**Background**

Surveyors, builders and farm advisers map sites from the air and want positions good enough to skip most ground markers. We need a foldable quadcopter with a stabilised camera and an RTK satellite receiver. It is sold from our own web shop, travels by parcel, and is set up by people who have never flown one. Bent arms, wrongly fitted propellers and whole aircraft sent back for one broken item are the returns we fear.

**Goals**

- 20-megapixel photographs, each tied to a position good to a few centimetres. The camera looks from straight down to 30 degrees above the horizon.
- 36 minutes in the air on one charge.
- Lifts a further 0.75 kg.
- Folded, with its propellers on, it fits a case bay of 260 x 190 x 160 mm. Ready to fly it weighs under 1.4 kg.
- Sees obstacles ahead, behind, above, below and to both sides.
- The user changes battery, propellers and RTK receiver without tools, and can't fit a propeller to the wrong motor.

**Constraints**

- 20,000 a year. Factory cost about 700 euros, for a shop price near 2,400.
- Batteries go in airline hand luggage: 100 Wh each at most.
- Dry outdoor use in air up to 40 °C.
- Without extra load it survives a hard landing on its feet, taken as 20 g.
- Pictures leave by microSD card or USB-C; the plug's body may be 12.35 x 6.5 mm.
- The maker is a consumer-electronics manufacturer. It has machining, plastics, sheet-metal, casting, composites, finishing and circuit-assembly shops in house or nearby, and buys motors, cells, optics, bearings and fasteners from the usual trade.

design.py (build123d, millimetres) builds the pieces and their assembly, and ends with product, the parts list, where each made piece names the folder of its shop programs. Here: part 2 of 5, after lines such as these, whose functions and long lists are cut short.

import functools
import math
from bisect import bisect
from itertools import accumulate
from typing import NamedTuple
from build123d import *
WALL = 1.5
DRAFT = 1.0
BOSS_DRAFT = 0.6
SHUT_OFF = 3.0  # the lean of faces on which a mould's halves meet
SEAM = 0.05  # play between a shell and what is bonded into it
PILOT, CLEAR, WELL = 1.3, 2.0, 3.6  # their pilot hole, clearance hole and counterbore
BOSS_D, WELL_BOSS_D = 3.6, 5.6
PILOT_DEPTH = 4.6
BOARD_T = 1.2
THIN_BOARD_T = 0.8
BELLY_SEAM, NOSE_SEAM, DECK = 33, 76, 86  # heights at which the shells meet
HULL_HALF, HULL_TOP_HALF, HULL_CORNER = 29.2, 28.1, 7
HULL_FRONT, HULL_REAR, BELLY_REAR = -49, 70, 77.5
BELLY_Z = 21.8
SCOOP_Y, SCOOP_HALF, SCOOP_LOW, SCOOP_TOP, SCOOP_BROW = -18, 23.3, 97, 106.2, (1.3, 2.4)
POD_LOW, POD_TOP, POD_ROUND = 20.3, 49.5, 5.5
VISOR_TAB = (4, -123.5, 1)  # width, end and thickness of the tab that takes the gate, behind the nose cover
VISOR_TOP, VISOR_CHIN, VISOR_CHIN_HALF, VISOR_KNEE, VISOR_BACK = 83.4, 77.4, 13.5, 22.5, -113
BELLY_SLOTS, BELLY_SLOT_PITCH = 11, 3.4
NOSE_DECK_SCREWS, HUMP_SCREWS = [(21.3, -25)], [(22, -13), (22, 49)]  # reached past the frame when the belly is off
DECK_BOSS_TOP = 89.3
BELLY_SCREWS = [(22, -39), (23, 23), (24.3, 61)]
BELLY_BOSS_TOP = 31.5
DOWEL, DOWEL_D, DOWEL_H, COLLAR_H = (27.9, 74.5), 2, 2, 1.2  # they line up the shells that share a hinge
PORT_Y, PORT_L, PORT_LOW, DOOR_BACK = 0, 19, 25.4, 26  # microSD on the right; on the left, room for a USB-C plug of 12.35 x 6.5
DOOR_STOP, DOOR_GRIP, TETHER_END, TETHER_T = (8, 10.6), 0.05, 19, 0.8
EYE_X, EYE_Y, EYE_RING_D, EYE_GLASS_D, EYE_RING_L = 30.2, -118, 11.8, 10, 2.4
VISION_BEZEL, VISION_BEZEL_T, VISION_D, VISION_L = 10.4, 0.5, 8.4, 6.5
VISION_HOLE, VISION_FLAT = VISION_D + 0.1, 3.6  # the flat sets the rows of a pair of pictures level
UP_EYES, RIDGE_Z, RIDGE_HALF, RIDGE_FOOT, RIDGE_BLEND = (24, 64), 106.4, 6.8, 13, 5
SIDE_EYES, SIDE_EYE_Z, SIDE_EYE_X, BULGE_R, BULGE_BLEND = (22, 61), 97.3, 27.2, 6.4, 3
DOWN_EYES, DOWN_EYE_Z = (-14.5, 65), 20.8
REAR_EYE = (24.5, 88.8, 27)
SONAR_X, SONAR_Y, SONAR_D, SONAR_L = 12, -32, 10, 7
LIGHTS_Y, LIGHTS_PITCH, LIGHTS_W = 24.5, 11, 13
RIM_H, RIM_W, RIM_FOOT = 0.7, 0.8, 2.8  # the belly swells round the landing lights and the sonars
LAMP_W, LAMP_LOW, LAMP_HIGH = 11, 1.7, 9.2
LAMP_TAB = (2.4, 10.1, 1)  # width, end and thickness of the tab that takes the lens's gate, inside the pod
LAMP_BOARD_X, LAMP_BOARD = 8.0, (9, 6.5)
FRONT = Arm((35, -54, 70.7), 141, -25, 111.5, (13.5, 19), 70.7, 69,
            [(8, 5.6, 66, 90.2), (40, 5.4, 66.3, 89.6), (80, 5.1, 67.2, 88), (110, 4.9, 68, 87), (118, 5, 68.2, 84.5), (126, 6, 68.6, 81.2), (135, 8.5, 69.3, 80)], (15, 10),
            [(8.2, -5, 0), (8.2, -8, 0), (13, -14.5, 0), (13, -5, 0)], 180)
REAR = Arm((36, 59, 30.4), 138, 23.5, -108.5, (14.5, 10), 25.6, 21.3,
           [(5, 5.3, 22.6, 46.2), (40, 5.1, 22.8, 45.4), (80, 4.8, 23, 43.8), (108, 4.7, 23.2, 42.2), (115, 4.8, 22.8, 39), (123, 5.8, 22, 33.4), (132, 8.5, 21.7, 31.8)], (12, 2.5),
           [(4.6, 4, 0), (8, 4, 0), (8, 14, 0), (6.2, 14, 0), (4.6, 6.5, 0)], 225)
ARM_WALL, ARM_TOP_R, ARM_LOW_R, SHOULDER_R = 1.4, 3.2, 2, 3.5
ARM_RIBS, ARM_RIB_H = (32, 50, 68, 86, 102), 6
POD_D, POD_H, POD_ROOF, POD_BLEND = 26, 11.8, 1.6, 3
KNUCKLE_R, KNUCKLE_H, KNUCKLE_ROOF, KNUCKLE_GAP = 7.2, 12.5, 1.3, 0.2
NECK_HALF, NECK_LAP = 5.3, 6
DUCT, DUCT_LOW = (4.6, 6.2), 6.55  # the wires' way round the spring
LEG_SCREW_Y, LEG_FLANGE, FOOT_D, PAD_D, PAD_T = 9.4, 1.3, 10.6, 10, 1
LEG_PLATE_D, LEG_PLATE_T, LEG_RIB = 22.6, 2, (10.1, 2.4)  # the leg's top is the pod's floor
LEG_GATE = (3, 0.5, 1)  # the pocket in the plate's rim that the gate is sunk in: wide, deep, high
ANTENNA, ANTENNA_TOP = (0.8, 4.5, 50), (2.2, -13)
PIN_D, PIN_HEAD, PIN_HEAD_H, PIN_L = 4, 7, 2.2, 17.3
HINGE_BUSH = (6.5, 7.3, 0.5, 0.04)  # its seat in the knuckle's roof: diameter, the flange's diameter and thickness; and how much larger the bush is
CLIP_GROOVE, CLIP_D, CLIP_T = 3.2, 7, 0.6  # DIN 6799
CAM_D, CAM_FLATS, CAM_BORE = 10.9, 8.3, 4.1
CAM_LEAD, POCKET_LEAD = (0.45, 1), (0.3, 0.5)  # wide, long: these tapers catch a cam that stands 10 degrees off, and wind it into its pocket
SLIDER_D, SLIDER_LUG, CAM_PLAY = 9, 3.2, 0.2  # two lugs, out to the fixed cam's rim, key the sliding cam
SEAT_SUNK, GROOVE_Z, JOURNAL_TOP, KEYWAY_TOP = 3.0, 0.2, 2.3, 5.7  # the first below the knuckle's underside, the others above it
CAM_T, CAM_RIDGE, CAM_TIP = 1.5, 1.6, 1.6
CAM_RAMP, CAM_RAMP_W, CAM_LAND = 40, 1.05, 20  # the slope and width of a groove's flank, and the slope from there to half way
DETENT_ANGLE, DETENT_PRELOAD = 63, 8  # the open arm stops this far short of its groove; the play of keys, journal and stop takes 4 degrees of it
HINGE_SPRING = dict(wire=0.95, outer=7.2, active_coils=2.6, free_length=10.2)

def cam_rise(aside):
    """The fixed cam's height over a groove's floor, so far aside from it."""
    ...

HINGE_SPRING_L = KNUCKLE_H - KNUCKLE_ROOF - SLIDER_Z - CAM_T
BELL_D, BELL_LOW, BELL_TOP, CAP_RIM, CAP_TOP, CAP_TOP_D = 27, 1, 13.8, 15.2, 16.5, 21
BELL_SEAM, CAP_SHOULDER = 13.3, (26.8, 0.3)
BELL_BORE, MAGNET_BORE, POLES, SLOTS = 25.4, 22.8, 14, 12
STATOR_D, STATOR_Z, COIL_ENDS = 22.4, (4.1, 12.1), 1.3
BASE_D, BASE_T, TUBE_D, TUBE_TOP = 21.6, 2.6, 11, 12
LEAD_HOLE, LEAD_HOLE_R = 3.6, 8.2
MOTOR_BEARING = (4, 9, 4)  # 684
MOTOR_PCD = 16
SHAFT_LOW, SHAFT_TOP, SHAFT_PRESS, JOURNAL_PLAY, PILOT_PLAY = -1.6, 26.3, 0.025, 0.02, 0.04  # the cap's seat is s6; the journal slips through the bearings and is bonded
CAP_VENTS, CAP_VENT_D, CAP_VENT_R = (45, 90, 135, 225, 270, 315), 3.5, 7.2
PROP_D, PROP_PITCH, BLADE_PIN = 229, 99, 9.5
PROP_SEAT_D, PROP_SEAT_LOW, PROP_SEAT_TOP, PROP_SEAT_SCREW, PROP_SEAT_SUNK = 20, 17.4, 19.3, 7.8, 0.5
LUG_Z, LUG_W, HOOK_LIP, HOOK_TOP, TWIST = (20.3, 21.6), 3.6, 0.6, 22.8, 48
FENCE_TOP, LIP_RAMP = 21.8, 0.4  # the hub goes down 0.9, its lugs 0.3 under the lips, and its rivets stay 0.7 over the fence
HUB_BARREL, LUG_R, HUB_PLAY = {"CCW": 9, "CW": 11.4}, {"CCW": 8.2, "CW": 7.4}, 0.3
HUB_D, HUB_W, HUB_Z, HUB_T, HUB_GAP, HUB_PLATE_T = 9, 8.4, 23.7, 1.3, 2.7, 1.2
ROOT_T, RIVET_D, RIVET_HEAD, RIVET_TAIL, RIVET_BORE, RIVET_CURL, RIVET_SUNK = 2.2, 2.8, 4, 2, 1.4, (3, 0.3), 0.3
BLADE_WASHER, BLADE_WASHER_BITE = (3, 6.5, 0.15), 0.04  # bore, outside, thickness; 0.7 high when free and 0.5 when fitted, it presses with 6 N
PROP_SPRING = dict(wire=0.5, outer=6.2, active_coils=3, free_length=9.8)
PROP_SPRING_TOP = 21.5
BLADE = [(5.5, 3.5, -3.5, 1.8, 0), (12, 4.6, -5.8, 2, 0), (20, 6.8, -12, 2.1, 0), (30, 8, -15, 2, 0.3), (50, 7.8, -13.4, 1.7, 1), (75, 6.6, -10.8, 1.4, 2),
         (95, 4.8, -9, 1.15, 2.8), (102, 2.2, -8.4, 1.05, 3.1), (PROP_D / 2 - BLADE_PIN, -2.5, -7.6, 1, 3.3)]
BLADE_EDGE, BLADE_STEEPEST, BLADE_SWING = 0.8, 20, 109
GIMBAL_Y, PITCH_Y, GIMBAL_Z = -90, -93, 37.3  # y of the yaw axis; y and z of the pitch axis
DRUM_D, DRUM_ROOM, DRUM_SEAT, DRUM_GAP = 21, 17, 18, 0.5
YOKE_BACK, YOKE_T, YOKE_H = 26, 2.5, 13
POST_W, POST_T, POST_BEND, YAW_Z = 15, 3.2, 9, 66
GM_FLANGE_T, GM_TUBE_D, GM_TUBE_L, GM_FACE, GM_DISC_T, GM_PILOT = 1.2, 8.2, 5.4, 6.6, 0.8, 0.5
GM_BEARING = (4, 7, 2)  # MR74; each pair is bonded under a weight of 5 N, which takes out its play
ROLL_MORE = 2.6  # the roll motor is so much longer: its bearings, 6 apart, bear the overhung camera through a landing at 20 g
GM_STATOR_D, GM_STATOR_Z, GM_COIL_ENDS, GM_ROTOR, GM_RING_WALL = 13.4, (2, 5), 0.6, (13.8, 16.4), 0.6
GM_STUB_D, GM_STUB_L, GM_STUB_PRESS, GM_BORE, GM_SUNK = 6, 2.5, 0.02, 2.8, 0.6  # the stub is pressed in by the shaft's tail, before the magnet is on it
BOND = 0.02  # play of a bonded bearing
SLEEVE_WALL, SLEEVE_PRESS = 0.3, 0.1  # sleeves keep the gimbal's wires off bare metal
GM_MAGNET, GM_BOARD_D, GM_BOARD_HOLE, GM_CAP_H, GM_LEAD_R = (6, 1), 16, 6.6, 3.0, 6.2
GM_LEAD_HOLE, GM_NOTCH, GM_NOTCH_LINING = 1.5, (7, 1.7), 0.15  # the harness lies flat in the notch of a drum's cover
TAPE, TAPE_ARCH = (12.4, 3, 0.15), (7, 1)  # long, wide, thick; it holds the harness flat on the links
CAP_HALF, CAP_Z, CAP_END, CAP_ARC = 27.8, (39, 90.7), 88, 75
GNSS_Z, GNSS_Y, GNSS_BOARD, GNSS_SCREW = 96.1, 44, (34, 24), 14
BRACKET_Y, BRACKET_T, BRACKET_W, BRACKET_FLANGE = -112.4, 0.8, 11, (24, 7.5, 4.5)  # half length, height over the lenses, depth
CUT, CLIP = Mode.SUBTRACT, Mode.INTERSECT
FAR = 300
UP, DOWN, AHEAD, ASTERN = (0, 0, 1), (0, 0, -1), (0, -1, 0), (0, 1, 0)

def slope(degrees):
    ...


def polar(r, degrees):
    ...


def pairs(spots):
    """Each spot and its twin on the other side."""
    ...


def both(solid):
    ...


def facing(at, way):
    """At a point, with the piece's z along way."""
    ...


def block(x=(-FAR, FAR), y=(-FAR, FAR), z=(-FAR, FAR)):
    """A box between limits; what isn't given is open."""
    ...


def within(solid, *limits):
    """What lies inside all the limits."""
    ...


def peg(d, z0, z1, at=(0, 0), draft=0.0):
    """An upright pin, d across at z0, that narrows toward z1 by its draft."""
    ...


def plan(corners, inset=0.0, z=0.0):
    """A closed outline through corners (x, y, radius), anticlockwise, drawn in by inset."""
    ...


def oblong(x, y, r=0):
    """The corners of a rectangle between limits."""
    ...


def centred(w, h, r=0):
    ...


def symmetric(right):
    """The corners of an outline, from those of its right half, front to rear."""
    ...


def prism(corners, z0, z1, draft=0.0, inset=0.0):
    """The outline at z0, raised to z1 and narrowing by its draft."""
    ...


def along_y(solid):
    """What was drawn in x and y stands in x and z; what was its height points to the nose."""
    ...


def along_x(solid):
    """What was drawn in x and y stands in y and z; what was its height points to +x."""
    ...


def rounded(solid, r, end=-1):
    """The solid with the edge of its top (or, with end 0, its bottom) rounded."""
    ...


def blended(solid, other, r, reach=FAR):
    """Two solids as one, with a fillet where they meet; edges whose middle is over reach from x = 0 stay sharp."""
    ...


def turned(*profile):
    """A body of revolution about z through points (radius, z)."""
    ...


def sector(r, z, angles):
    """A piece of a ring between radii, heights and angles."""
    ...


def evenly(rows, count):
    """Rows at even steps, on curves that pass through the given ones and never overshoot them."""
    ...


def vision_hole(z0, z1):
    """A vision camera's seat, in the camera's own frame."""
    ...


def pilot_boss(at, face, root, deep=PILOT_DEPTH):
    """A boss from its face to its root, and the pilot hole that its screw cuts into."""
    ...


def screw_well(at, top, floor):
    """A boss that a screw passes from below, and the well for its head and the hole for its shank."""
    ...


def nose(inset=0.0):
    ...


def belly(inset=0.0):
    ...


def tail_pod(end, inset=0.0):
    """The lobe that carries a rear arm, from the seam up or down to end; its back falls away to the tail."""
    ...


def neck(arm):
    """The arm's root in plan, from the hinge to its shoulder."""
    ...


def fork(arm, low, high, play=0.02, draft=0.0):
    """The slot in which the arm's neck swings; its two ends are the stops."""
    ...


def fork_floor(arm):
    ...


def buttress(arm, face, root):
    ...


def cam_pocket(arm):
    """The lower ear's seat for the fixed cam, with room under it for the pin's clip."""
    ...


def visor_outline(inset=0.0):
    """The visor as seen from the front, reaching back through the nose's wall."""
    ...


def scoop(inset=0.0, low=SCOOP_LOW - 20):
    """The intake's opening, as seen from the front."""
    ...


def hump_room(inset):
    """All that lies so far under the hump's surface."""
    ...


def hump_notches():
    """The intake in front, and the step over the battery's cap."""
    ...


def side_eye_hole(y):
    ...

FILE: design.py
def make_hump_cover():
    with BuildPart() as cover:
        add(hump_room(0))
        add(hump_room(WALL), mode=CUT)
        bosses = [pilot_boss(at, DECK_BOSS_TOP, 104) for at in pairs(HUMP_SCREWS)] + [pilot_boss(at, GNSS_Z + BOARD_T, 106) for at in pairs([(GNSS_SCREW, GNSS_Y)])]
        bulkhead = prism(oblong((-30, 30), (HULL_REAR + 0.5, HULL_REAR + 1.4)), CAP_Z[1] + 0.3, 107, -BOSS_DRAFT)
        add(within(Compound([boss for boss, _ in bosses] + [bulkhead]), hump_room(WALL / 2)))
        add([within(hole, block(z=(0, GNSS_Z + BOARD_T + 4.4))) for _, hole in bosses] + hump_notches(), mode=CUT)
        add([vision_hole(RIDGE_Z - 3, RIDGE_Z + 1).moved(Pos(0, y)) for y in UP_EYES], mode=CUT)
        add([hole for y in SIDE_EYES for hole in both(side_eye_hole(y))], mode=CUT)
    return cover.part


def belly_room(inset):
    """All that lies so far inside the belly's surface."""
    return belly(inset).fuse(*both(tail_pod(POD_LOW, inset)))


DOOR_PLACES = [Pos(0, 0, 0), Pos(0, 2 * PORT_Y) * Rot(0, 0, 180)]


def door_outline(inset=0.0):
    return along_x(prism(oblong((PORT_Y - PORT_L / 2, PORT_Y + PORT_L / 2), (PORT_LOW, BELLY_SEAM + 5), 1.5), DOOR_BACK, 60, inset=inset))


def port_notch():
    """The door's opening, and the plug's way between the door's two stops."""
    return door_outline().fuse(block((HULL_HALF - 5, DOOR_BACK), (PORT_Y - DOOR_STOP[0] + 0.2, PORT_Y + DOOR_STOP[0] - 0.2), (PORT_LOW, BELLY_SEAM + 5)))


def rear_eye_hole(side):
    x, y, z = REAR_EYE
    return vision_hole(-8, 1).moved(facing((side * x, y, z), ASTERN))


def belly_slots():
    xs = [(k - (BELLY_SLOTS - 1) / 2) * BELLY_SLOT_PITCH for k in range(BELLY_SLOTS)]
    return [prism(oblong((x - 0.8, x + 0.8), (HULL_FRONT + 1.9, HULL_FRONT + 6), 0.5), BELLY_Z - 1, 30) for x in xs]


def lights_outline():
    return oblong((-LIGHTS_W / 2, LIGHTS_W / 2), (LIGHTS_Y - LIGHTS_PITCH, LIGHTS_Y + LIGHTS_PITCH), LIGHTS_W / 2 - 1)


def belly_fork(high, draft=0.0):
    """Wider than the body's slot by the draft of the arm's neck, so that both stops bear."""
    return fork(REAR, fork_floor(REAR), high, 0.08, draft)


def make_belly_cover():
    with BuildPart() as cover:
        add(belly_room(0))
        add([turned((0, DOWN_EYE_Z), (6, DOWN_EYE_Z), (8.5, BELLY_Z + 0.3), (0, BELLY_Z + 0.3)).moved(Pos(0, y)) for y in DOWN_EYES])
        rim, foot = BELLY_Z - RIM_H, BELLY_Z + 0.1
        add(Solid.make_loft([plan(lights_outline(), -RIM_W, rim), plan(lights_outline(), -RIM_FOOT, foot)], ruled=True))
        add(both(turned((0, rim), (SONAR_D / 2 + RIM_W, rim), (SONAR_D / 2 + RIM_FOOT - 0.8, foot), (0, foot)).moved(Pos(SONAR_X, SONAR_Y))))
        add(both(along_y(peg(VISION_BEZEL + 1, -REAR_EYE[1], 9 - REAR_EYE[1], REAR_EYE[::2], -DRAFT))))
        add([belly_room(WALL), within(belly(WALL), block(z=(BELLY_SEAM - 1, FAR))).moved(Pos(0, 0, 0.5))], mode=CUT)
        wells = [screw_well(at, BELLY_BOSS_TOP, POD_LOW) for at in pairs(BELLY_SCREWS)]
        inside = [boss for boss, _ in wells] + both(peg(2 * KNUCKLE_R - 0.6, fork_floor(REAR), POD_LOW, REAR.hinge[:2], -DRAFT))
        inside += both(peg(SONAR_D + 2.5, BELLY_Z + 4.5, BELLY_Z, (SONAR_X, SONAR_Y), -DRAFT))
        add(within(Compound(inside), belly_room(WALL / 2)))
        # the shut doors bear on these posts, which also keep their tethers
        posts = [prism(oblong((DOOR_BACK - 1.3, DOOR_BACK - 0.1), [PORT_Y + way * y for y in DOOR_STOP]), BELLY_SEAM - 0.1, BELLY_Z, -BOSS_DRAFT) for way in (1, -1)]
        posts += [buttress(REAR, BELLY_SEAM, POD_LOW), peg(DOWEL_D + 1.6, BELLY_SEAM, POD_LOW, DOWEL, -BOSS_DRAFT)]
        add([within(twin, belly_room(WALL / 2)) for post in posts for twin in both(post)] + both(rounded(peg(DOWEL_D, BELLY_SEAM - 1, BELLY_SEAM + DOWEL_H, DOWEL), 0.4)))
        add(prism(oblong((-16.6, 16.6), (BELLY_REAR - WALL, BELLY_REAR - 0.1)), BELLY_SEAM - 0.3, CAP_Z[0] - 0.4, BOSS_DRAFT))  # closes the tail under the battery
        add([well for _, well in wells] + both(cam_pocket(REAR)) + both(peg(CLIP_D + 0.55, fork_floor(REAR), POD_LOW + WALL + 1, REAR.hinge[:2], DRAFT)), mode=CUT)
        add(both(belly_fork(BELLY_SEAM + 1)) + both(port_notch()) + belly_slots(), mode=CUT)
        add([vision_hole(-4, 0.5).moved(facing((0, y, DOWN_EYE_Z), DOWN)) for y in DOWN_EYES] + both(peg(SONAR_D + 0.05, POD_LOW, BELLY_Z + 5, (SONAR_X, SONAR_Y), -DRAFT)), mode=CUT)
        add([prism(lights_outline(), POD_LOW, BELLY_Z + 3), rear_eye_hole(1), rear_eye_hole(-1)], mode=CUT)
    return cover.part


def eye_axis(d, y0, y1, draft=0.0):
    return along_y(peg(d, -y0, -y1, (EYE_X, NOSE_SEAM), draft))


def make_visor():
    seat = EYE_Y + EYE_RING_L
    with BuildPart() as visor:
        add(within(nose(), visor_outline(SEAM)))
        add(nose(WALL), mode=CUT)
        wide, end, thick = VISOR_TAB
        add(within(along_y(prism(oblong((-wide / 2, wide / 2), (VISOR_TOP - SEAM - thick, VISOR_TOP - SEAM - 0.1)), -end, 130, -BOSS_DRAFT)), nose(WALL / 2)))
        add(both(within(eye_axis(EYE_RING_D + 2.3, seat + 1.7, EYE_Y - 6, -BOSS_DRAFT), nose(WALL / 2))))
        add(both(eye_axis(EYE_RING_D + 0.1, seat + VISION_BEZEL_T, EYE_Y - 10, -BOSS_DRAFT)) + both(along_y(vision_hole(-seat, -seat - 5).moved(Pos(EYE_X, NOSE_SEAM)))), mode=CUT)
    return visor.part


def make_lens_ring():
    with BuildPart() as ring:
        with BuildSketch(Plane.XZ):
            bore, outside = EYE_GLASS_D / 2, EYE_RING_D / 2
            Polygon((bore, 0), (outside, 0), (outside, EYE_RING_L - 0.3), (outside - 0.3, EYE_RING_L), (bore, EYE_RING_L), align=None)
        revolve(axis=Axis.Z)
    return ring.part


def make_stereo_bracket():
    """Holds the two front cameras parallel."""
    half, high, deep = BRACKET_FLANGE
    with BuildPart() as bracket:
        with BuildSketch():
            SlotCenterToCenter(2 * EYE_X, BRACKET_W)
        extrude(amount=BRACKET_T)
        section = [(0, 0, 0), (high, 0, BRACKET_T), (high, -deep, 0), (high + BRACKET_T, -deep, 0), (high + BRACKET_T, BRACKET_T, 2 * BRACKET_T), (0, BRACKET_T, 0)]
        add(along_x(prism(section, -half, half)))
        with Locations(*pairs([(EYE_X, 0)])):
            add(vision_hole(0, BRACKET_T), mode=CUT)
    return bracket.part


def make_lens_window():
    with BuildPart() as glass:
        with BuildSketch():
            Circle(EYE_GLASS_D / 2 - 0.03)
        extrude(amount=0.7)
    return glass.part


def make_intake_grille():
    with BuildPart() as grille:
        extrude(scoop(SEAM, SCOOP_LOW - 3).moved(Pos(0, SCOOP_Y + 0.3)), amount=1.2, dir=(0, 1, 0))
        with BuildSketch(Plane.XZ.offset(-SCOOP_Y)):
            with Locations((0, SCOOP_LOW - 4)):
                Ellipse(SCOOP_HALF - 2.5, 6.5)
        extrude(amount=-2, mode=CUT)
        brow = scoop(SEAM, SCOOP_LOW - 1).cut(scoop(SCOOP_BROW[0]))
        extrude(brow.moved(Pos(0, SCOOP_Y + 0.3)), amount=SCOOP_BROW[1], dir=AHEAD)
        for k in range(-8, 9):
            x, sag = 2.2 * k, (2.2 * k / SCOOP_HALF) ** 2
            add(block((x - 0.55, x + 0.55), (SCOOP_Y, SCOOP_Y + 2), (SCOOP_LOW + 4 - 5 * sag, SCOOP_TOP - SCOOP_BROW[0] - 0.4 - 7 * sag)), mode=CUT)
    return grille.part


def make_light_lens():
    """Window and two collimating cones for the landing lights."""
    with BuildPart() as lens:
        add(prism(lights_outline(), BELLY_Z, BELLY_Z + WALL, inset=SEAM))
        add(prism(lights_outline(), BELLY_Z + WALL, BELLY_Z + WALL + 1.2, inset=-1.2))
        with Locations(*[(0, LIGHTS_Y + way * LIGHTS_PITCH / 2, BELLY_Z) for way in (1, -1)]):
            add(turned((0, 2), (4.6, 2), (2.4, 5.6), (0, 5.6)))
            add(turned((0, 0), (4.2, 0), (1.4, 3.4), (0, 3.8)), mode=CUT)
    return lens.part


def make_port_door():
    with BuildPart() as door:
        add(within(belly(), door_outline(-DOOR_GRIP), block(z=(0, BELLY_SEAM))))
        lips = along_x(prism(oblong((PORT_Y - DOOR_STOP[1], PORT_Y + DOOR_STOP[1]), (28, BELLY_SEAM), 0.4), DOOR_BACK, HULL_HALF))
        add(within(lips, belly(WALL - DOOR_GRIP)))  # wedged between the wall and the stops
        strap = (BELLY_SEAM - 2.4, BELLY_SEAM - SEAM)
        add([block((DOOR_BACK, DOOR_BACK + TETHER_T), (PORT_Y, TETHER_END), strap), block((DOOR_BACK - 1.8, DOOR_BACK + TETHER_T), (TETHER_END - 1.5, TETHER_END), strap)])  # the tether
        add(block((HULL_HALF - 0.7, FAR), (PORT_Y - 2.5, PORT_Y + 2.5), (BELLY_SEAM - 1.2, FAR)), mode=CUT)  # for a fingernail
    return door.part


def make_vision_camera():
    """The bezel's underside lies on z = 0 and the camera looks up."""
    with BuildPart() as camera:
        add(turned((0, 1 - VISION_L), (VISION_D / 2 - 0.4, 1 - VISION_L), (VISION_D / 2, 1.6 - VISION_L), (VISION_D / 2, 0), (VISION_BEZEL / 2, 0), (VISION_BEZEL / 2, VISION_BEZEL_T),
                   (4.5, VISION_BEZEL_T), (1.5, -0.5), (0, -0.5)))
        add(block(y=(VISION_FLAT, FAR), z=(-FAR, 0)), mode=CUT)
        with Locations((0, 0, -2.2)):
            Sphere(2.2)
        with Locations((0, 0, 0.5 - VISION_L)):
            Box(5.8, 5.8, 1)
    return camera.part


def make_sonar():
    with BuildPart() as sonar:
        with BuildSketch():
            Circle(SONAR_D / 2)
        extrude(amount=SONAR_L)
        with BuildSketch():
            Circle(SONAR_D / 2 - 1)
        extrude(amount=0.6, mode=CUT)
    return sonar.part


# ---------------------------------------------------------------- arms: the hinge at the origin, the arm along +x
def spar(arm, side, inset=0.0):
    """The arm's beam above (side 1) or below its parting; it runs a little past the parting, which trims it."""
    wires = []
    for u, half, bottom, top in evenly(arm.rows, 24):
        past = arm.parting - side * (2.5 + inset)
        end, r = (top, ARM_TOP_R) if side > 0 else (bottom, ARM_LOW_R)
        wide, narrow = half + 2.5 * slope(DRAFT), half - abs(end - arm.parting) * slope(DRAFT)
        corners = [(-wide, past - side * 2 * inset, 0), (wide, past - side * 2 * inset, 0), (narrow, end, r), (-narrow, end, r)]
        wires.append(plan(corners[::side], inset, u))
    return along_x(Solid.make_loft(wires))


def row_at(arm, u):
    return min(evenly(arm.rows, 256), key=lambda row: abs(row[0] - u))


def shoulder(arm, inset=0.0):
    """All that lies beyond the slanted shoulder at the arm's root, with its corners rounded."""
    (_, _, bottom, top), (front, rear) = arm.rows[0], arm.shoulder
    lean = (top - arm.parting) * slope(DRAFT)
    corners = [(0, arm.parting, 0), (0.1, bottom - 0.4, min(SHOULDER_R, arm.parting - bottom)), (FAR, bottom - 20, 0), (FAR, top + 20, 0), (lean, top + 0.3, SHOULDER_R)]
    skew = math.degrees(math.atan2(rear - front, 2 * NECK_HALF))
    return along_y(prism(corners, -60, 60, inset=inset)).moved(Pos((front + rear) / 2, 0) * Rot(0, 0, -skew))


def pod(arm, side, inset=0.0):
    """The motor pod above or below the parting."""
    end = arm.pod + (POD_H - inset * POD_ROOF / ARM_WALL if side > 0 else inset)
    shape = peg(POD_D - 2 * inset + 5 * slope(DRAFT), arm.parting - 2.5 * side, end, (arm.length, 0), DRAFT)
    return shape if inset else rounded(shape, 0.8, -1 if side > 0 else 0)


def beam(arm, side, inset=0.0):
    sharp = inset or (side < 0 and arm is FRONT)  # the front cover is too shallow at the pod for a blend
    return blended(within(spar(arm, side, inset), shoulder(arm, inset)).solid(), pod(arm, side, inset), 0 if sharp else POD_BLEND)


LAMP_OUTLINE = [(-LAMP_W / 2, LAMP_LOW, 0), (LAMP_W / 2, LAMP_LOW, 0), (LAMP_W / 2, LAMP_HIGH, 2), (-LAMP_W / 2, LAMP_HIGH, 2)]


def lamp_window(arm):
    return along_x(prism(LAMP_OUTLINE, 9, 30)).moved(Pos(arm.length, 0, arm.pod))


def neck_room(arm, inset):
    """The hollow of the neck, from the knuckle's wall into the beam."""
    start = KNUCKLE_R - 1.3 + inset - ARM_WALL
    return prism(oblong((start, max(arm.shoulder) + 4), (0.4 - NECK_HALF, NECK_HALF - 0.4)), arm.hinge[2] - 6, arm.hinge[2] + KNUCKLE_H - inset, BOSS_DRAFT, inset)


def duct_side(arm):
    return -math.copysign(1, arm.fold)


def duct(arm):
    """The wires' groove, walled off from the spring. It lies on the outside of the fold, so that they wind on to its core and don't kink."""
    (core, wall), eighth = DUCT, slope(22.5)
    past = (arm.wrap - 180) / 2
    tail = [(-9, -9, 0), (-core + (9 - core * slope(past)) * slope(2 * past), -9, 0)] + [(-core, -core * slope(past), core - 0.1)] * bool(past)
    corners = [(9.3, -1.2, 0), (9.3, 3, 0), (wall * math.sqrt(2) - 3, 3, 0), (wall * eighth, wall, wall), (-0.4, wall, 0), (-0.4, 9, 0), (-9, 9, 0), *tail,
               (-core, core, core - 0.1), (core * eighth, core, core - 0.1), (core * math.sqrt(2) + 1.2, -1.2, 0)]
    floor, top = arm.hinge[2] + DUCT_LOW, arm.hinge[2] + KNUCKLE_H + 1
    groove = prism(corners, floor, top, -BOSS_DRAFT).fuse(prism([*corners[:3], corners[-1]], floor, top, -SHUT_OFF))  # its mouth into the neck leans more
    return groove if duct_side(arm) > 0 else groove.mirror(Plane.XZ)


def lugged(z0, z1, play=0.0, draft=0.0):
    """The sliding cam's outline: a round with two lugs, which lie along y."""
    lugs = within(peg(CAM_D + play, z0, z1, draft=draft), prism(centred(SLIDER_LUG + play, 2 * CAM_D), z0, z1, draft))
    return peg(SLIDER_D + play, z0, z1, draft=draft).fuse(lugs)


def knuckle_bore(arm):
    """A journal for the fixed cam, keyways for the sliding one, and a bore that guides the spring."""
    low = arm.hinge[2]
    spring = peg(HINGE_SPRING["outer"] + 0.35, low + KEYWAY_TOP, low + KNUCKLE_H - KNUCKLE_ROOF, draft=BOSS_DRAFT)
    return peg(CAM_D + CAM_PLAY, low + JOURNAL_TOP, low - 1).fuse(lugged(low + JOURNAL_TOP, low + KEYWAY_TOP, CAM_PLAY, BOSS_DRAFT), spring)


def motor_screws():
    return [polar(MOTOR_PCD / 2, 45 + 90 * k) for k in range(4)]


def leg_flange_top(arm):
    return arm.pod + ARM_WALL + SEAM + LEG_FLANGE

@functools.cache
def arm_shell(arm_index):
    arm = (FRONT, REAR)[arm_index]
    low, roof = arm.hinge[2], arm.pod + POD_H
    with BuildPart() as shell:
        add(within(beam(arm, 1), block(z=(arm.parting, FAR))))
        add([peg(2 * KNUCKLE_R, low, low + KNUCKLE_H, draft=BOSS_DRAFT), prism(neck(arm), low, low + KNUCKLE_H, BOSS_DRAFT, 0.02)])
        add(beam(arm, 1, ARM_WALL), mode=CUT)
        for start, way in zip(arm.shoulder, (-1, 1)):  # the neck's walls lap into the beam
            lap = prism(oblong((start - 1, start + NECK_LAP), (way * (NECK_HALF - 0.4 - ARM_WALL), way * NECK_HALF)), low, arm.rows[0][3], -BOSS_DRAFT)
            add(within(lap, beam(arm, 1, ARM_WALL / 2)))
        add(neck_room(arm, ARM_WALL), mode=CUT)
        for u in ARM_RIBS:
            _, half, _, top = row_at(arm, u)
            add(prism(oblong((u - 0.45, u + 0.45), (ARM_WALL - half, half - ARM_WALL)), top - ARM_RIB_H, top - ARM_WALL + 0.2, -BOSS_DRAFT))
        add(knuckle_bore(arm), mode=CUT)
        add([peg(HINGE_BUSH[0], low, low + KNUCKLE_H), peg(HINGE_BUSH[1], low + KEYWAY_TOP, low + KNUCKLE_H - KNUCKLE_ROOF + HINGE_BUSH[2]), duct(arm)], mode=CUT)
        with Locations((arm.length, 0)):
            for way in (1, -1):  # bosses for the leg
                add(peg(BOSS_D, leg_flange_top(arm), roof - 1, (0, way * LEG_SCREW_Y), -BOSS_DRAFT))
                add(prism(oblong((-1, 1), (way * LEG_SCREW_Y, way * (POD_D / 2 - 0.7))), max(leg_flange_top(arm), arm.parting), roof - 1, -BOSS_DRAFT))
                add(peg(PILOT, leg_flange_top(arm), leg_flange_top(arm) + PILOT_DEPTH, (0, way * LEG_SCREW_Y)), mode=CUT)
            inner, wide = LEG_RIB
            rib = prism(oblong((inner, LEG_PLATE_D / 2 + 0.1), (-wide / 2, wide / 2)), arm.pod + LEG_PLATE_T, roof - 1, -BOSS_DRAFT)
            web = prism(oblong((inner + 0.5, POD_D / 2 - 0.7), (-wide / 2, wide / 2)), max(arm.pod + LEG_PLATE_T, arm.parting), roof - 1, -BOSS_DRAFT)
            add([seat.rotate(Axis.Z, 45 + 90 * k) for k in range(4) for seat in (rib, web)])  # the leg's plate bears on these
            add([peg(2.3, roof - 2, roof + 1, at) for at in motor_screws()] + [peg(8.4, roof - 2, roof + 1)], mode=CUT)
            add(prism(oblong((-11, -5.4), (-2.7, 2.7), 1), roof - 2, roof + 0.1), mode=CUT)  # the motor's leads
        add(lamp_window(arm), mode=CUT)
    return shell.part


def leg_axis(arm):
    """From the middle of the pod's floor down to the foot."""
    return Vector(-arm.leg[1], 0, PAD_T - arm.pod)


def leg_cone(arm, inset, top, bottom):
    """The leg's taper between two heights, under a pod at the origin."""
    def ring(z):
        f = (arm.pod - z) / (arm.pod - PAD_T)
        return Wire.make_circle((arm.leg[0] + (FOOT_D - arm.leg[0]) * f) / 2 - inset, Plane((-arm.leg[1] * f, 0, z)))
    return Solid.make_loft([ring(top + (bottom - top) * k / 4) for k in range(5)])


@functools.cache
def arm_cover(arm_index):
    arm = (FRONT, REAR)[arm_index]
    with BuildPart() as cover:
        add(within(beam(arm, -1), block(z=(0, arm.parting))))
        add(beam(arm, -1, ARM_WALL), mode=CUT)
        if arm.hinge[2] > arm.parting:  # closes the shoulder under the neck
            add(within(beam(arm, 1), neck_room(arm, ARM_WALL + SEAM), block(z=(arm.parting, arm.hinge[2]))).cut(beam(arm, 1, ARM_WALL)))
        for u in (30, 65, 98):  # tongues that locate it in the arm for welding
            _, half, bottom, _ = row_at(arm, u + 4)
            for way in (1, -1):
                add(prism(oblong((u - 4, u + 4), (way * (half - ARM_WALL - 1.15), way * (half - ARM_WALL - 0.08))), bottom + 0.7, arm.parting + 1.2, BOSS_DRAFT))
                add(block((u - 4, u + 4), (way * (half - ARM_WALL - 0.5), way * (half - ARM_WALL + 0.3)), (bottom + 1.1, arm.parting)))
        add(peg(POD_D - 2 * ARM_WALL + 0.1, arm.parting + 1, arm.pod - 1, (arm.length, 0), BOSS_DRAFT), mode=CUT)  # with the leg off, the motor's screws lie open
        add(lamp_window(arm), mode=CUT)
    return cover.part


def mirrored(shape, about=Plane.XZ):
    with BuildPart() as twin:
        add(shape)
        mirror(about=about, mode=Mode.REPLACE)
    return twin.part


def make_front_arm_left():
    return arm_shell(0)


def make_front_arm_right():
    return mirrored(arm_shell(0))


def make_rear_arm_left():
    return arm_shell(1)


def make_rear_arm_right():
    return mirrored(arm_shell(1))


def make_front_arm_cover_left():
    return arm_cover(0)


def make_front_arm_cover_right():
    return mirrored(arm_cover(0))


def make_rear_arm_cover_left():
    return arm_cover(1)


def make_rear_arm_cover_right():
    return mirrored(arm_cover(1))


def leg_upright(arm):
    """Stands a leg on its own axis, as it lies in its mould."""
    return Rot(0, -math.degrees(math.atan2(arm.leg[1], arm.pod - PAD_T)), 0) * Pos(0, 0, -arm.pod)


def leg_gate_pocket():
    wide, deep, _ = LEG_GATE
    return oblong((-POD_D / 2, deep - LEG_PLATE_D / 2), (-wide / 2, wide / 2))


def leg(arm):
    top, lean = leg_flange_top(arm), leg_axis(arm) / leg_axis(arm).Z

    def leaning(outline, low, high):
        """An outline, given at half height, drawn along the leg's axis."""
        return Solid.extrude(Face(outline.moved(Pos(lean.X * (low - high) / 2, 0, low))), lean * (high - low))

    with BuildPart() as shape:
        with Locations(leg_upright(arm)):
            add([leg_cone(arm, 0, arm.pod + LEG_PLATE_T / 2, PAD_T), leaning(Wire.make_circle(LEG_PLATE_D / 2), arm.pod, arm.pod + LEG_PLATE_T)])
            add(leaning(plan(centred(6.4, LEG_PLATE_D - 0.3, 3)), top - LEG_FLANGE, top))
            add(leg_cone(arm, ARM_WALL, top + 3, PAD_T + ARM_WALL), mode=CUT)
            for way in (1, -1):
                add(leaning(plan(oblong((-1.9, 1.9), (way * (LEG_SCREW_Y - 1.75), way * POD_D), 1.7)), arm.pod - 0.2, top - LEG_FLANGE), mode=CUT)
                add(leaning(Wire.make_circle(CLEAR / 2 + 0.1, Plane((0, way * LEG_SCREW_Y, 0))), top - LEG_FLANGE, top), mode=CUT)
            add(leaning(plan(leg_gate_pocket()), arm.pod + LEG_PLATE_T - LEG_GATE[2], arm.pod + LEG_PLATE_T), mode=CUT)
    return shape.part


ANTENNA_PLACE = Pos(ANTENNA_TOP[0], 0, ANTENNA_TOP[1]) * Rot(0, BOSS_DRAFT, 0)


def make_front_leg():
    with BuildPart() as shape:
        add(leg(FRONT))
        rib = prism(oblong((ANTENNA[0] / 2, 9), (-0.5, 0.5)), 1, -FRONT.pod, -0.5).cut(block(x=(-FAR, ANTENNA[0] / 2))).moved(ANTENNA_PLACE)  # the antenna's bed
        add(within(rib, leg_cone(FRONT, ARM_WALL / 2, FRONT.pod, PAD_T + ARM_WALL / 2).moved(leg_upright(FRONT))))
    return shape.part


def make_rear_foot():
    return leg(REAR)


def make_foot_pad():
    with BuildPart() as pad:
        with BuildSketch():
            Circle(PAD_D / 2)
        extrude(amount=PAD_T)
    return pad.part


def make_antenna():
    with BuildPart() as strip:
        Box(*ANTENNA, align=(Align.CENTER, Align.CENTER, Align.MAX))
    return strip.part


def make_lamp_lens():
    """On the pod's axis, at the height of its underside; two ledges carry the lamp board."""
    with BuildPart() as lens:
        add(within(along_x(prism(LAMP_OUTLINE, 9, 15, inset=SEAM)), peg(POD_D + 0.3, 0, POD_H)))
        add(within(along_x(prism(oblong((-LAMP_W / 2, LAMP_W / 2), (LAMP_LOW, LAMP_HIGH), 3), 11.5, 15, 10, 0.3)), peg(POD_D + 1.6, 0, POD_H)))
        add(peg(POD_D - 2 * ARM_WALL + 0.3, 0, POD_H), mode=CUT)
        wide, end, thick = LAMP_TAB
        add(along_x(prism(oblong((-wide / 2, wide / 2), (LAMP_HIGH - 2 * SEAM - thick, LAMP_HIGH - 2 * SEAM)), end, 12.2, -BOSS_DRAFT)))
        for way in (1, -1):
            add(along_x(prism(oblong((way * 3.3, way * 4.4), (LAMP_LOW + 1.5, LAMP_HIGH - 1.5)), LAMP_BOARD_X + THIN_BOARD_T, 12.2, -BOSS_DRAFT)))
    return lens.part


def board(corners, thickness, holes=()):
    """A bare circuit board, or another flat piece; holes are (x, y, diameter)."""
    with BuildPart() as blank:
        add(prism(corners, 0, thickness))
        for x, y, d in holes:
            with Locations((x, y, 0)):
                Cylinder(d / 2, 4 * thickness, mode=CUT)
    return blank.part


def make_lamp_board():
    return board(centred(*LAMP_BOARD, 0.5), THIN_BOARD_T)


# ---------------------------------------------------------------- hinge cartridge: heights from the knuckle's underside
def make_hinge_pin():
    """The head's underside lies on z = 0."""
    r, groove = PIN_D / 2 - 0.015, -(KNUCKLE_H + SEAT_SUNK)
    with BuildPart() as pin:
        with BuildSketch(Plane.XZ):
            Polygon((0, -PIN_L), (r - 0.3, -PIN_L), (r, 0.3 - PIN_L), (r, groove - CLIP_T - 0.05), (CLIP_GROOVE / 2, groove - CLIP_T - 0.05), (CLIP_GROOVE / 2, groove), (r, groove),
                    (r, 0), (PIN_HEAD / 2, 0), (PIN_HEAD / 2, PIN_HEAD_H - 0.4), (PIN_HEAD / 2 - 0.4, PIN_HEAD_H), (0, PIN_HEAD_H), align=None)
        revolve(axis=Axis.Z)
    return pin.part


def make_hinge_bush():
    """Pressed into the knuckle's roof from below, up to its flange; its underside lies on z = 0."""
    d, flange, thick, press = HINGE_BUSH
    bore, r, wide = PIN_D / 2 + 0.05, (d + press) / 2, (flange + press) / 2
    with BuildPart() as bush:
        add(turned((bore, 0), (wide, 0), (wide, thick), (r, thick), (r, KNUCKLE_ROOF - 0.1), (r - 0.1, KNUCKLE_ROOF), (bore, KNUCKLE_ROOF)))
    return bush.part


def cam_groove():
    """A groove along x, with the slopes that lead down to it."""
    flank = [(CAM_TIP / 2 + aside, GROOVE_Z + cam_rise(aside), 0) for aside in (0, CAM_RAMP_W, CAM_D / 2)]
    return along_x(prism(symmetric(flank), -CAM_D, CAM_D))


def make_fixed_cam():
    """Keyed in the lower ear; its two grooves lie just past the stops, so that the spring draws the arm against them."""
    with BuildPart() as cam:
        (wide, long), flat = CAM_LEAD, CAM_FLATS / 2
        key = symmetric([(flat - wide, -SEAT_SUNK, 0), (flat, long - SEAT_SUNK, 0), (flat, -KNUCKLE_GAP, 0)])
        add([within(peg(CAM_D, -SEAT_SUNK, -KNUCKLE_GAP), along_y(prism(key, -CAM_D, CAM_D))), peg(CAM_D, -KNUCKLE_GAP, JOURNAL_TOP)])
        add([cam_groove().rotate(Axis.Z, 90 + way * DETENT_ANGLE) for way in (1, -1)], mode=CUT)
        Cylinder(CAM_BORE / 2, 20, mode=CUT)
    return cam.part


def make_sliding_cam():
    """Keyed in the knuckle at the ends of its rib, where that rides on the fixed cam; its face lies on z = 0."""
    with BuildPart() as cam:
        add([block((-CAM_TIP / 2, CAM_TIP / 2), z=(-CAM_RIDGE, 0)), block(z=(0, CAM_T))])
        add(lugged(-CAM_RIDGE, CAM_T), mode=CLIP)
        Cylinder(CAM_BORE / 2, 20, mode=CUT)
    return cam.part


def coil(spring, length):
    with BuildPart() as tube:
        with BuildSketch():
            Circle(spring["outer"] / 2)
            Circle(spring["outer"] / 2 - spring["wire"], mode=CUT)
        extrude(amount=length)
    return tube.part


def make_hinge_spring():
    return coil(HINGE_SPRING, HINGE_SPRING_L)


def make_clip():
    with BuildPart() as clip:
        with BuildSketch():
            Circle(CLIP_D / 2)
            Circle(CLIP_GROOVE / 2, mode=CUT)
            Polygon((0, -1.35), (4, -1.35), (4, 1.35), (0, 1.35), align=None, mode=CUT)
        extrude(amount=CLIP_T)
    return clip.part


# ---------------------------------------------------------------- rotor motor: heights from the top of the pod
def make_motor_base():
    bore, wide = MOTOR_BEARING[1] / 2 - 0.005, MOTOR_BEARING[2]
    with BuildPart() as base:
        with BuildSketch(Plane.XZ):
            Polygon((bore + 0.2, 0), (BASE_D / 2 - 0.3, 0), (BASE_D / 2, 0.3), (BASE_D / 2, BASE_T), (TUBE_D / 2 + 0.6, BASE_T), (TUBE_D / 2 + 0.6, STATOR_Z[0]),
                    (TUBE_D / 2 - 0.02, STATOR_Z[0]), (TUBE_D / 2 - 0.02, TUBE_TOP - 0.3), (TUBE_D / 2 - 0.32, TUBE_TOP), (bore + 0.2, TUBE_TOP), (bore, TUBE_TOP - 0.2),
                    (bore, TUBE_TOP - wide), (bore - 0.495, TUBE_TOP - wide), (bore - 0.495, wide), (bore, wide), (bore, 0.2), align=None)
        revolve(axis=Axis.Z)
        with Locations(*motor_screws()):
            Cylinder(1, 2 * BASE_T, mode=CUT)  # M2
        with Locations((-LEAD_HOLE_R, 0)):
            Cylinder(LEAD_HOLE / 2, 2 * BASE_T, mode=CUT)  # the three leads
    return base.part


def wound_stator(d, bore, z, ends, slots):
    """Laminations with a coil on each tooth."""
    (low, high), back, tip = z, bore / 2 + d / 22, d / 2 - d / 28
    with BuildPart() as stator:
        with BuildSketch(Plane.XY.offset(low)):
            Circle(d / 2)
            Circle(tip, mode=CUT)
            with PolarLocations(d / 2, slots, 180 / slots):
                Rectangle(d / 8, d / 18, mode=CUT)
            with PolarLocations((back + tip) / 2, slots):
                Rectangle(tip - back + 0.4, d / 16)
            Circle(back)
            Circle(bore / 2, mode=CUT)
        extrude(amount=high - low)
        wide = 1.9 * back * slope(180 / slots)
        winding = along_x(prism(oblong((-wide / 2, wide / 2), (low - ends, high + ends), wide * 0.4), back + 0.15, tip - 0.3))
        with PolarLocations(0, slots):
            add(winding)
    return stator.part


def magnet_ring(d, back, bore, z, poles):
    """A steel ring lined with magnets."""
    with BuildPart() as ring:
        with BuildSketch(Plane.XY.offset(z[0])):
            Circle(d / 2)
            Circle(back / 2, mode=CUT)
        extrude(amount=z[3] - z[0])
        add([sector((bore / 2, back / 2 + 0.1), z[1:3], (360 * k / poles, 360 * (k + 0.8) / poles)) for k in range(poles)])
    return ring.part


def make_motor_stator():
    return wound_stator(STATOR_D, TUBE_D, STATOR_Z, COIL_ENDS, SLOTS)


def make_motor_ring():
    r = BELL_D / 2
    with BuildPart() as ring:
        add(magnet_ring(BELL_D, BELL_BORE, MAGNET_BORE, (BELL_LOW, STATOR_Z[0] - 0.5, STATOR_Z[1] + 0.3, CAP_RIM), POLES))
        add(turned((r - 0.2, BELL_SEAM), (r + 0.1, BELL_SEAM - 0.3), (r + 0.1, BELL_SEAM + 0.3)), mode=CUT)
    return ring.part


def make_motor_cap():
    """Red anodised; its rim is bonded into the magnet ring, which its shoulder squares, and the shaft is pressed through its hub."""
    rim, under, (brim, thick) = BELL_BORE / 2 - 0.02, BELL_TOP, CAP_SHOULDER
    with BuildPart() as cap:
        with BuildSketch(Plane.XZ):
            Polygon((MOTOR_BEARING[0] / 2, TUBE_TOP), (2.75, TUBE_TOP), (2.75, TUBE_TOP + 0.5), (4.05, under), (rim - 0.3, under), (rim, under + 0.3), (rim, CAP_RIM),
                    (brim / 2, CAP_RIM), (brim / 2, CAP_RIM + thick), (CAP_TOP_D / 2, CAP_TOP), (MOTOR_BEARING[0] / 2, CAP_TOP), align=None)
        revolve(axis=Axis.Z)
        with Locations(*[(*polar(CAP_VENT_R, a), CAP_TOP) for a in CAP_VENTS]):
            Hole(CAP_VENT_D / 2)
        with Locations(*pairs([(PROP_SEAT_SCREW, 0, CAP_TOP)])):
            Hole(1)  # M2
    return cap.part


def make_motor_shaft():
    r, seat, pilot = ((MOTOR_BEARING[0] + fit) / 2 for fit in (-JOURNAL_PLAY, SHAFT_PRESS, -PILOT_PLAY))
    with BuildPart() as shaft:
        with BuildSketch(Plane.XZ):
            Polygon((0, SHAFT_LOW), (r - 0.3, SHAFT_LOW), (r, SHAFT_LOW + 0.3), (r, -CLIP_T - 0.05), (CLIP_GROOVE / 2, -CLIP_T - 0.05), (CLIP_GROOVE / 2, 0), (r, 0), (r, TUBE_TOP),
                    (seat, TUBE_TOP + 0.1), (seat, CAP_TOP), (pilot, CAP_TOP + 0.1), (pilot, SHAFT_TOP - 0.5), (pilot - 0.5, SHAFT_TOP), (0, SHAFT_TOP), align=None)
        revolve(axis=Axis.Z)
    return shaft.part


def bearing_ring(size, outer):
    """One ring of a shielded ball bearing; the balls and shields go with the outer one."""
    bore, outside, wide = size
    land = bore / 2 + 0.16 * (outside - bore)
    shoulder_r = outside / 2 - 0.16 * (outside - bore)
    with BuildPart() as ring:
        if outer:
            add(turned((land + 0.05, 0.2), (shoulder_r, 0.2), (shoulder_r, 0), (outside / 2, 0), (outside / 2, wide), (shoulder_r, wide), (shoulder_r, wide - 0.2), (land + 0.05, wide - 0.2)))
        else:
            add(turned((bore / 2, 0), (land, 0), (land, wide), (bore / 2, wide)))
    return ring.part


# ---------------------------------------------------------------- propeller: heights from the top of the pod; drawn to turn anticlockwise, seen from above
LUG_HALF_ANGLE = math.degrees(math.asin(LUG_W / 2 / 6))
HOOK_MOUTH = 10  # degrees by which a hook reaches past its lug


def hook_windows(hand):
    reach = (HUB_BARREL[hand] / 2 + HUB_PLAY - 0.1, LUG_R[hand] + HUB_PLAY)
    return [sector(reach, (CAP_TOP - 1, LUG_Z[1]), (a - LUG_HALF_ANGLE - 0.5, a + LUG_HALF_ANGLE + HOOK_MOUTH + 1.2)) for a in (90, 270)]


def propeller_seat(hand):
    """Two hooks take the hub's lugs: the closed end drives them, and a lip keeps them in. It stands on feet, clear of the cap's vents."""
    inner, fence, outer = HUB_BARREL[hand] / 2 + HUB_PLAY, LUG_R[hand] + HUB_PLAY, PROP_SEAT_D / 2 - 0.2
    feet = pairs([(PROP_SEAT_SCREW, 0)])
    with BuildPart() as seat:
        add([peg(PROP_SEAT_D, PROP_SEAT_LOW, PROP_SEAT_TOP, draft=2), peg(HUB_D - 0.2, CAP_TOP, PROP_SEAT_LOW), *[peg(4, CAP_TOP, PROP_SEAT_LOW, at) for at in feet]])
        for a in (90, 270):
            add(sector((inner, outer), (PROP_SEAT_TOP, HOOK_TOP), (a - LUG_HALF_ANGLE - 13, a + LUG_HALF_ANGLE + HOOK_MOUTH)))
            if fence < max(LUG_R.values()):  # refuses the other hand's longer lugs
                add(sector((fence, outer), (PROP_SEAT_TOP, FENCE_TOP), (a - 72, a + 72)))
        add(hook_windows(hand), mode=CUT)
        for a in (90, 270):
            low, mouth = LUG_Z[1] - HOOK_LIP, a + LUG_HALF_ANGLE + HOOK_MOUTH
            ramp = along_x(prism([(-LIP_RAMP, low, 0), (0, low, 0), (0, low + LIP_RAMP, 0)], 0, fence)).rotate(Axis.Z, mouth)  # leads a lug under the lip
            add(sector((inner, fence + 0.1), (low, LUG_Z[1]), (a + LUG_HALF_ANGLE + 1, mouth)).cut(ramp))
        add([peg(PROP_SPRING["outer"] - 0.05, CAP_TOP, HOOK_TOP), peg(PROP_SPRING["outer"] + 0.4, CAP_TOP + 0.8, HOOK_TOP)], mode=CUT)  # grips the spring's end coil
        add(both(prism(oblong((PROP_SEAT_SCREW - 2.05, PROP_SEAT_D), (-2.05, 2.05), 2), PROP_SEAT_TOP - PROP_SEAT_SUNK, PROP_SEAT_TOP)), mode=CUT)
        add([peg(2.2, CAP_TOP, HOOK_TOP, at) for at in feet], mode=CUT)
    return seat.part


def make_seat_ccw():
    return propeller_seat("CCW")


def make_seat_cw():
    return mirrored(propeller_seat("CW"), Plane.YZ)


def hub_bar(hole):
    with BuildSketch() as bar:
        SlotCenterToCenter(2 * BLADE_PIN, HUB_W)
        with Locations((BLADE_PIN, 0), (-BLADE_PIN, 0)):
            Circle(hole / 2, mode=CUT)
    return bar.sketch


def make_hub(hand):
    with BuildPart() as hub:
        extrude(hub_bar(RIVET_TAIL + 0.1).moved(Pos(0, 0, HUB_Z)), amount=HUB_T)
        add(peg(HUB_BARREL[hand], LUG_Z[0], HUB_Z + HUB_T))
        add([sector((HUB_D / 2 - 0.5, LUG_R[hand]), LUG_Z, (a - LUG_HALF_ANGLE, a + LUG_HALF_ANGLE)) for a in (90, 270)])
        add(prism(centred(HUB_D, HUB_W - 0.6, 2), HUB_Z + HUB_T, HUB_Z + HUB_T + HUB_GAP))
        add([peg(PROP_SPRING["outer"] + 0.4, LUG_Z[0], PROP_SPRING_TOP), peg(MOTOR_BEARING[0] + 0.1, LUG_Z[0], HUB_Z + HUB_T + HUB_GAP)], mode=CUT)  # the shaft keeps it square
    return hub.part


def make_hub_plate():
    with BuildPart() as plate:
        extrude(hub_bar(RIVET_D + 0.1), amount=HUB_PLATE_T)
        fillet(plate.faces().sort_by(Axis.Z)[-1].outer_wire().edges(), 0.5)
        add(both(peg(RIVET_HEAD + 1, HUB_PLATE_T - RIVET_SUNK, HUB_PLATE_T, (BLADE_PIN, 0), -30)) + [peg(MOTOR_BEARING[0] + 0.1, 0, HUB_PLATE_T)], mode=CUT)
    return plate.part


def make_blade_washer():
    """Curved, and drawn as it is squeezed: it presses the blade's root against the hub plate, so that a stowed blade stays put."""
    bore, outside, thick = BLADE_WASHER
    bow = HUB_GAP - ROOT_T + BLADE_WASHER_BITE - thick
    r = (outside ** 2 / 4 + bow ** 2) / (2 * bow)
    with BuildPart() as washer:
        with BuildSketch(Plane.XZ):
            with Locations((0, bow - r)):
                Circle(r + thick)
                Circle(r, mode=CUT)
        extrude(amount=outside, both=True)
        add(peg(outside, 0, 1).cut(peg(bore, 0, 1)), mode=CLIP)
    return washer.part


def blade_lines():
    """For each station: how far from the pivot, and the mean line across it as (y, z, thickness)."""
    out = []
    for s, lead, trail, thick, rise in evenly(BLADE, 22):
        grown = min(max((s - BLADE[0][0] - 2) / 16, 0), 1)
        pitch = slope(min(math.degrees(math.atan(PROP_PITCH / (2 * math.pi * (s + BLADE_PIN)))), BLADE_STEEPEST)) * grown * grown * (3 - 2 * grown)
        line = []
        for f, full in ((0, 0), (0.08, 0.55), (0.3, 1), (0.55, 0.8), (0.8, 0.38), (1, 0)):
            y = lead + (trail - lead) * f
            line.append((y, rise + y * pitch + 0.12 * grown * (lead - trail) * (f * (1 - f) - 0.2), BLADE_EDGE + (thick - BLADE_EDGE) * full))
        out.append((s, line))
    return out


def make_blade_ccw():
    """The pivot is the z axis and the blade points along +x."""
    wires = []
    for s, line in blade_lines():
        upper, lower = ([Vector(s, y, z + way * thick / 2) for y, z, thick in line] for way in (1, -1))
        spots = [0, 0.08, 0.3, 0.55, 0.8, 1]
        wires.append(Wire([Edge.make_spline(upper, parameters=spots), Edge.make_line(upper[-1], lower[-1]),
                           Edge.make_spline(lower[::-1], parameters=[1 - f for f in spots[::-1]]), Edge.make_line(lower[0], upper[0])]))
    with BuildPart() as blade:
        with BuildSketch():
            with Locations((3, 0)):
                SlotCenterToCenter(6, HUB_W - 0.4)
            Circle(RIVET_D / 2 + 0.1, mode=CUT)
        extrude(amount=ROOT_T / 2, both=True)
        add(Solid.make_loft(wires))
    return blade.part


def make_blade_cw():
    return mirrored(make_blade_ccw())


def rivet_outline(as_set=True):
    """From the floor of the tail's hollow round to the crown; the head's underside lies on z = 0."""
    (curl_d, curl_h), shoulder_z = RIVET_CURL, RIVET_SUNK - HUB_PLATE_T - HUB_GAP
    under, bore, tail = shoulder_z - HUB_T, RIVET_BORE / 2, RIVET_TAIL / 2
    proud = curl_h * (curl_d ** 2 - RIVET_BORE ** 2) / (RIVET_TAIL ** 2 - RIVET_BORE ** 2)
    end = [(bore, under - curl_h), (curl_d / 2, under - curl_h), (curl_d / 2, under), (tail, under)] if as_set else [(bore, under - proud), (tail, under - proud)]
    return [(0, under + 0.3), (bore, under + 0.3), *end, (tail, shoulder_z), (RIVET_D / 2, shoulder_z), (RIVET_D / 2, 0), (RIVET_HEAD / 2, 0), (RIVET_HEAD / 2, 0.3), (1.2, 0.7), (0, 0.7)]


def make_rivet():
    """The blade turns on its shoulder, so that setting the tail doesn't clamp it."""
    with BuildPart() as rivet:
        with BuildSketch(Plane.XZ):
            Polygon(*rivet_outline(), align=None)
        revolve(axis=Axis.Z)
    return rivet.part


def make_propeller_spring():
    return coil(PROP_SPRING, PROP_SPRING_TOP - CAP_TOP)


def screw(d, length, head, high, socket=False):
    """The head bears on z = 0 and the shank points down: ISO 4762 with a socket, or a pan head that forms its own thread."""
    with BuildPart() as shape:
        if socket:
            add(turned((0, -length), (0.38 * d, -length), (d / 2, 0.12 * d - length), (d / 2, 0), (head / 2, 0), (head / 2, 0.9 * high), (0.46 * head, high), (0, high)))
            with BuildSketch(Plane.XY.offset(high)):
                RegularPolygon(0.75, 6, major_radius=False)
            extrude(amount=-0.55 * high, mode=CUT)
        else:
            add(turned((0, -length), (0.1 * d, -length), (d / 2, 0.8 * d - length), (d / 2, 0), (head / 2, 0), (head / 2, 0.55 * high), (0.34 * head, high), (0, high)))
            with BuildSketch(Plane.XY.offset(high)):
                Rectangle(0.55 * head, 0.4)
                Rectangle(0.4, 0.55 * head)
            extrude(amount=-0.6 * high, mode=CUT)
    return shape.part


# ---------------------------------------------------------------- gimbal motor: its base's back lies on z = 0 and its output points up
def make_gimbal_motor_base(more=0.0):
    """more: how much longer it is than the plain motor."""
    bore, wide, top, seat = (GM_BEARING[1] + BOND) / 2, GM_BEARING[2], GM_TUBE_L + more, GM_STATOR_Z[0] + more
    with BuildPart() as base:
        with BuildSketch(Plane.XZ):
            Polygon((bore, 0), (DRUM_SEAT / 2 - 0.02, 0), (DRUM_SEAT / 2 - 0.02, GM_FLANGE_T - 0.2), (DRUM_SEAT / 2 - 0.22, GM_FLANGE_T), (GM_TUBE_D / 2 + 0.4, GM_FLANGE_T),
                    (GM_TUBE_D / 2 + 0.4, seat), (GM_TUBE_D / 2 - 0.02, seat), (GM_TUBE_D / 2 - 0.02, top), (bore, top),
                    (bore, top - wide), (bore - 0.41, top - wide), (bore - 0.41, wide), (bore, wide), align=None)
        revolve(axis=Axis.Z)
        with Locations((0, GM_LEAD_R)):
            Cylinder(GM_LEAD_HOLE / 2, 2 * GM_FLANGE_T, mode=CUT)  # the stator's leads
    return base.part


def make_gimbal_shaft(more=0.0):
    """Hollow for the harness; the disc's step centres and squares the magnet ring, and the stub is pressed into the next link."""
    r, stub, pilot = (GM_BEARING[0] - BOND) / 2, (GM_STUB_D + GM_STUB_PRESS) / 2, GM_ROTOR[1] / 2 - GM_RING_WALL - BOND
    top, under, face = GM_TUBE_L + more, GM_FACE - GM_DISC_T + more, GM_FACE + more
    with BuildPart() as shaft:
        with BuildSketch(Plane.XZ):
            Polygon((GM_BORE / 2, -GM_MAGNET[1]), (r - 0.2, -GM_MAGNET[1]), (r, 0.2 - GM_MAGNET[1]), (r, top), (r + 0.45, top), (r + 0.45, under), (pilot, under), (pilot, under + GM_PILOT),
                    (GM_ROTOR[1] / 2, under + GM_PILOT), (GM_ROTOR[1] / 2, face), (stub, face), (stub, face + GM_STUB_L - 0.3), (stub - 0.1, face + GM_STUB_L), (GM_BORE / 2, face + GM_STUB_L), align=None)
        revolve(axis=Axis.Z)
    return shaft.part


def make_gimbal_stator():
    return wound_stator(GM_STATOR_D, GM_TUBE_D, GM_STATOR_Z, GM_COIL_ENDS, 9)


def make_gimbal_ring():
    top = GM_FACE - GM_DISC_T + GM_PILOT
    return magnet_ring(GM_ROTOR[1], GM_ROTOR[1] - 2 * GM_RING_WALL, GM_ROTOR[0], (GM_STATOR_Z[0] - 0.3, GM_STATOR_Z[0] - 0.1, GM_STATOR_Z[1] + 0.3, top), 12)


def make_encoder_magnet():
    with BuildPart() as magnet:
        add(turned((GM_BEARING[0] / 2, -GM_MAGNET[1]), (GM_MAGNET[0] / 2, -GM_MAGNET[1]), (GM_MAGNET[0] / 2, 0), (GM_BEARING[0] / 2, 0)))
    return magnet.part


def sleeve(hole, low, high):
    """Lines a hole that wires pass."""
    with BuildPart() as tube:
        with BuildSketch(Plane.XY.offset(low)):
            Circle((hole + SLEEVE_PRESS) / 2)
            Circle((hole + SLEEVE_PRESS) / 2 - SLEEVE_WALL, mode=CUT)
        extrude(amount=high - low)
    return tube.part


def make_shaft_sleeve(more=0.0):
    return sleeve(GM_BORE, -GM_MAGNET[1], GM_FACE + GM_STUB_L + more)


def make_link_sleeve():
    return sleeve(GM_BORE, 0, YOKE_T)


def make_lead_sleeve():
    return sleeve(GM_LEAD_HOLE, 0, GM_FLANGE_T)


def make_cover_sleeve():
    """Shrunk flat on to the harness, where it passes a cover's notch."""
    wide, high = GM_NOTCH[0], GM_NOTCH[1] - GM_SUNK
    with BuildPart() as tube:
        with BuildSketch(Plane.XY.offset(GM_BOARD_D / 2)):
            SlotOverall(wide, high)
            SlotOverall(wide - 2 * GM_NOTCH_LINING, high - 2 * GM_NOTCH_LINING, mode=CUT)
        extrude(amount=(DRUM_D - GM_BOARD_D) / 2 - 0.5)
    return tube.part


def make_harness_tape():
    """Drawn as it lies: stuck to both slopes of a link's face, and arched over the harness."""
    (long, wide, thick), (span, high) = TAPE, TAPE_ARCH
    inside = [(x, -x * slope(1.5)) for x in (long / 2, span / 2 + 0.6)] + [(span / 2, high)]
    outside = [(inside[0][0], inside[0][1] + thick), (inside[1][0] + 0.8 * thick, inside[1][1] + thick), (span / 2 + 0.6 * thick, high + thick)]
    right = inside[::-1] + outside
    with BuildPart() as tape:
        with BuildSketch(Plane.XZ):
            Polygon(*right, *[(-x, z) for x, z in right[::-1]], align=None)
        extrude(amount=wide / 2, both=True)
    return tape.part


def round_board(d, thickness, holes):
    with BuildPart() as blank:
        with BuildSketch():
            Circle(d / 2)
            for x, y, hole in holes:
                with Locations((x, y)):
                    Circle(hole / 2, mode=CUT)
        extrude(amount=thickness)
    return blank.part


ENCODER_HOLES = [(0, 0, GM_BOARD_HOLE), (0, -GM_LEAD_R, GM_LEAD_HOLE)]


def make_encoder_board():
    return round_board(GM_BOARD_D, THIN_BOARD_T, ENCODER_HOLES)


def make_idler_cover():
    """Closes a drum; its spigot lies on z = 0 and up."""
    r, inside, top = DRUM_D / 2 - 0.5, GM_BOARD_D / 2 + 0.2, GM_CAP_H
    with BuildPart() as cover:
        with BuildSketch(Plane.XZ):
            Polygon((inside, 0), (DRUM_SEAT / 2 - 0.03, 0), (DRUM_SEAT / 2 - 0.03, GM_SUNK), (r, GM_SUNK), (r, top - 1.1), (r - 1.9, top), (0, top), (0, top - 0.7),
                    (inside - 0.9, top - 0.7), (inside, top - 1.2), align=None)
        revolve(axis=Axis.Z)
    return cover.part


def make_motor_cover():
    """A notch in its rim lets the harness in."""
    with BuildPart() as cover:
        add(make_idler_cover())
        add(block((-GM_NOTCH[0] / 2, GM_NOTCH[0] / 2), (0, DRUM_D), (0, GM_NOTCH[1])), mode=CUT)
    return cover.part


def drum_bore(stock=0.0, more=0.0):
    """A link's seat for a motor, in the motor's own frame; with stock, as it is cast."""
    if stock:
        return peg(DRUM_ROOM + 0.4, -GM_SUNK - 1, GM_FACE + more + 1, draft=1.8 * GM_FACE / (GM_FACE + more))
    return drum_bore(1, more).fuse(peg(DRUM_SEAT, -GM_SUNK - 1, GM_FLANGE_T))


YAW_PLACE = Pos(0, GIMBAL_Y, YAW_Z + GM_FACE) * Rot(180, 0, 0)

ROLL_PLACE = Pos(0, GIMBAL_Y + YOKE_BACK + GM_FACE + ROLL_MORE, GIMBAL_Z) * Rot(90, 0, 0)
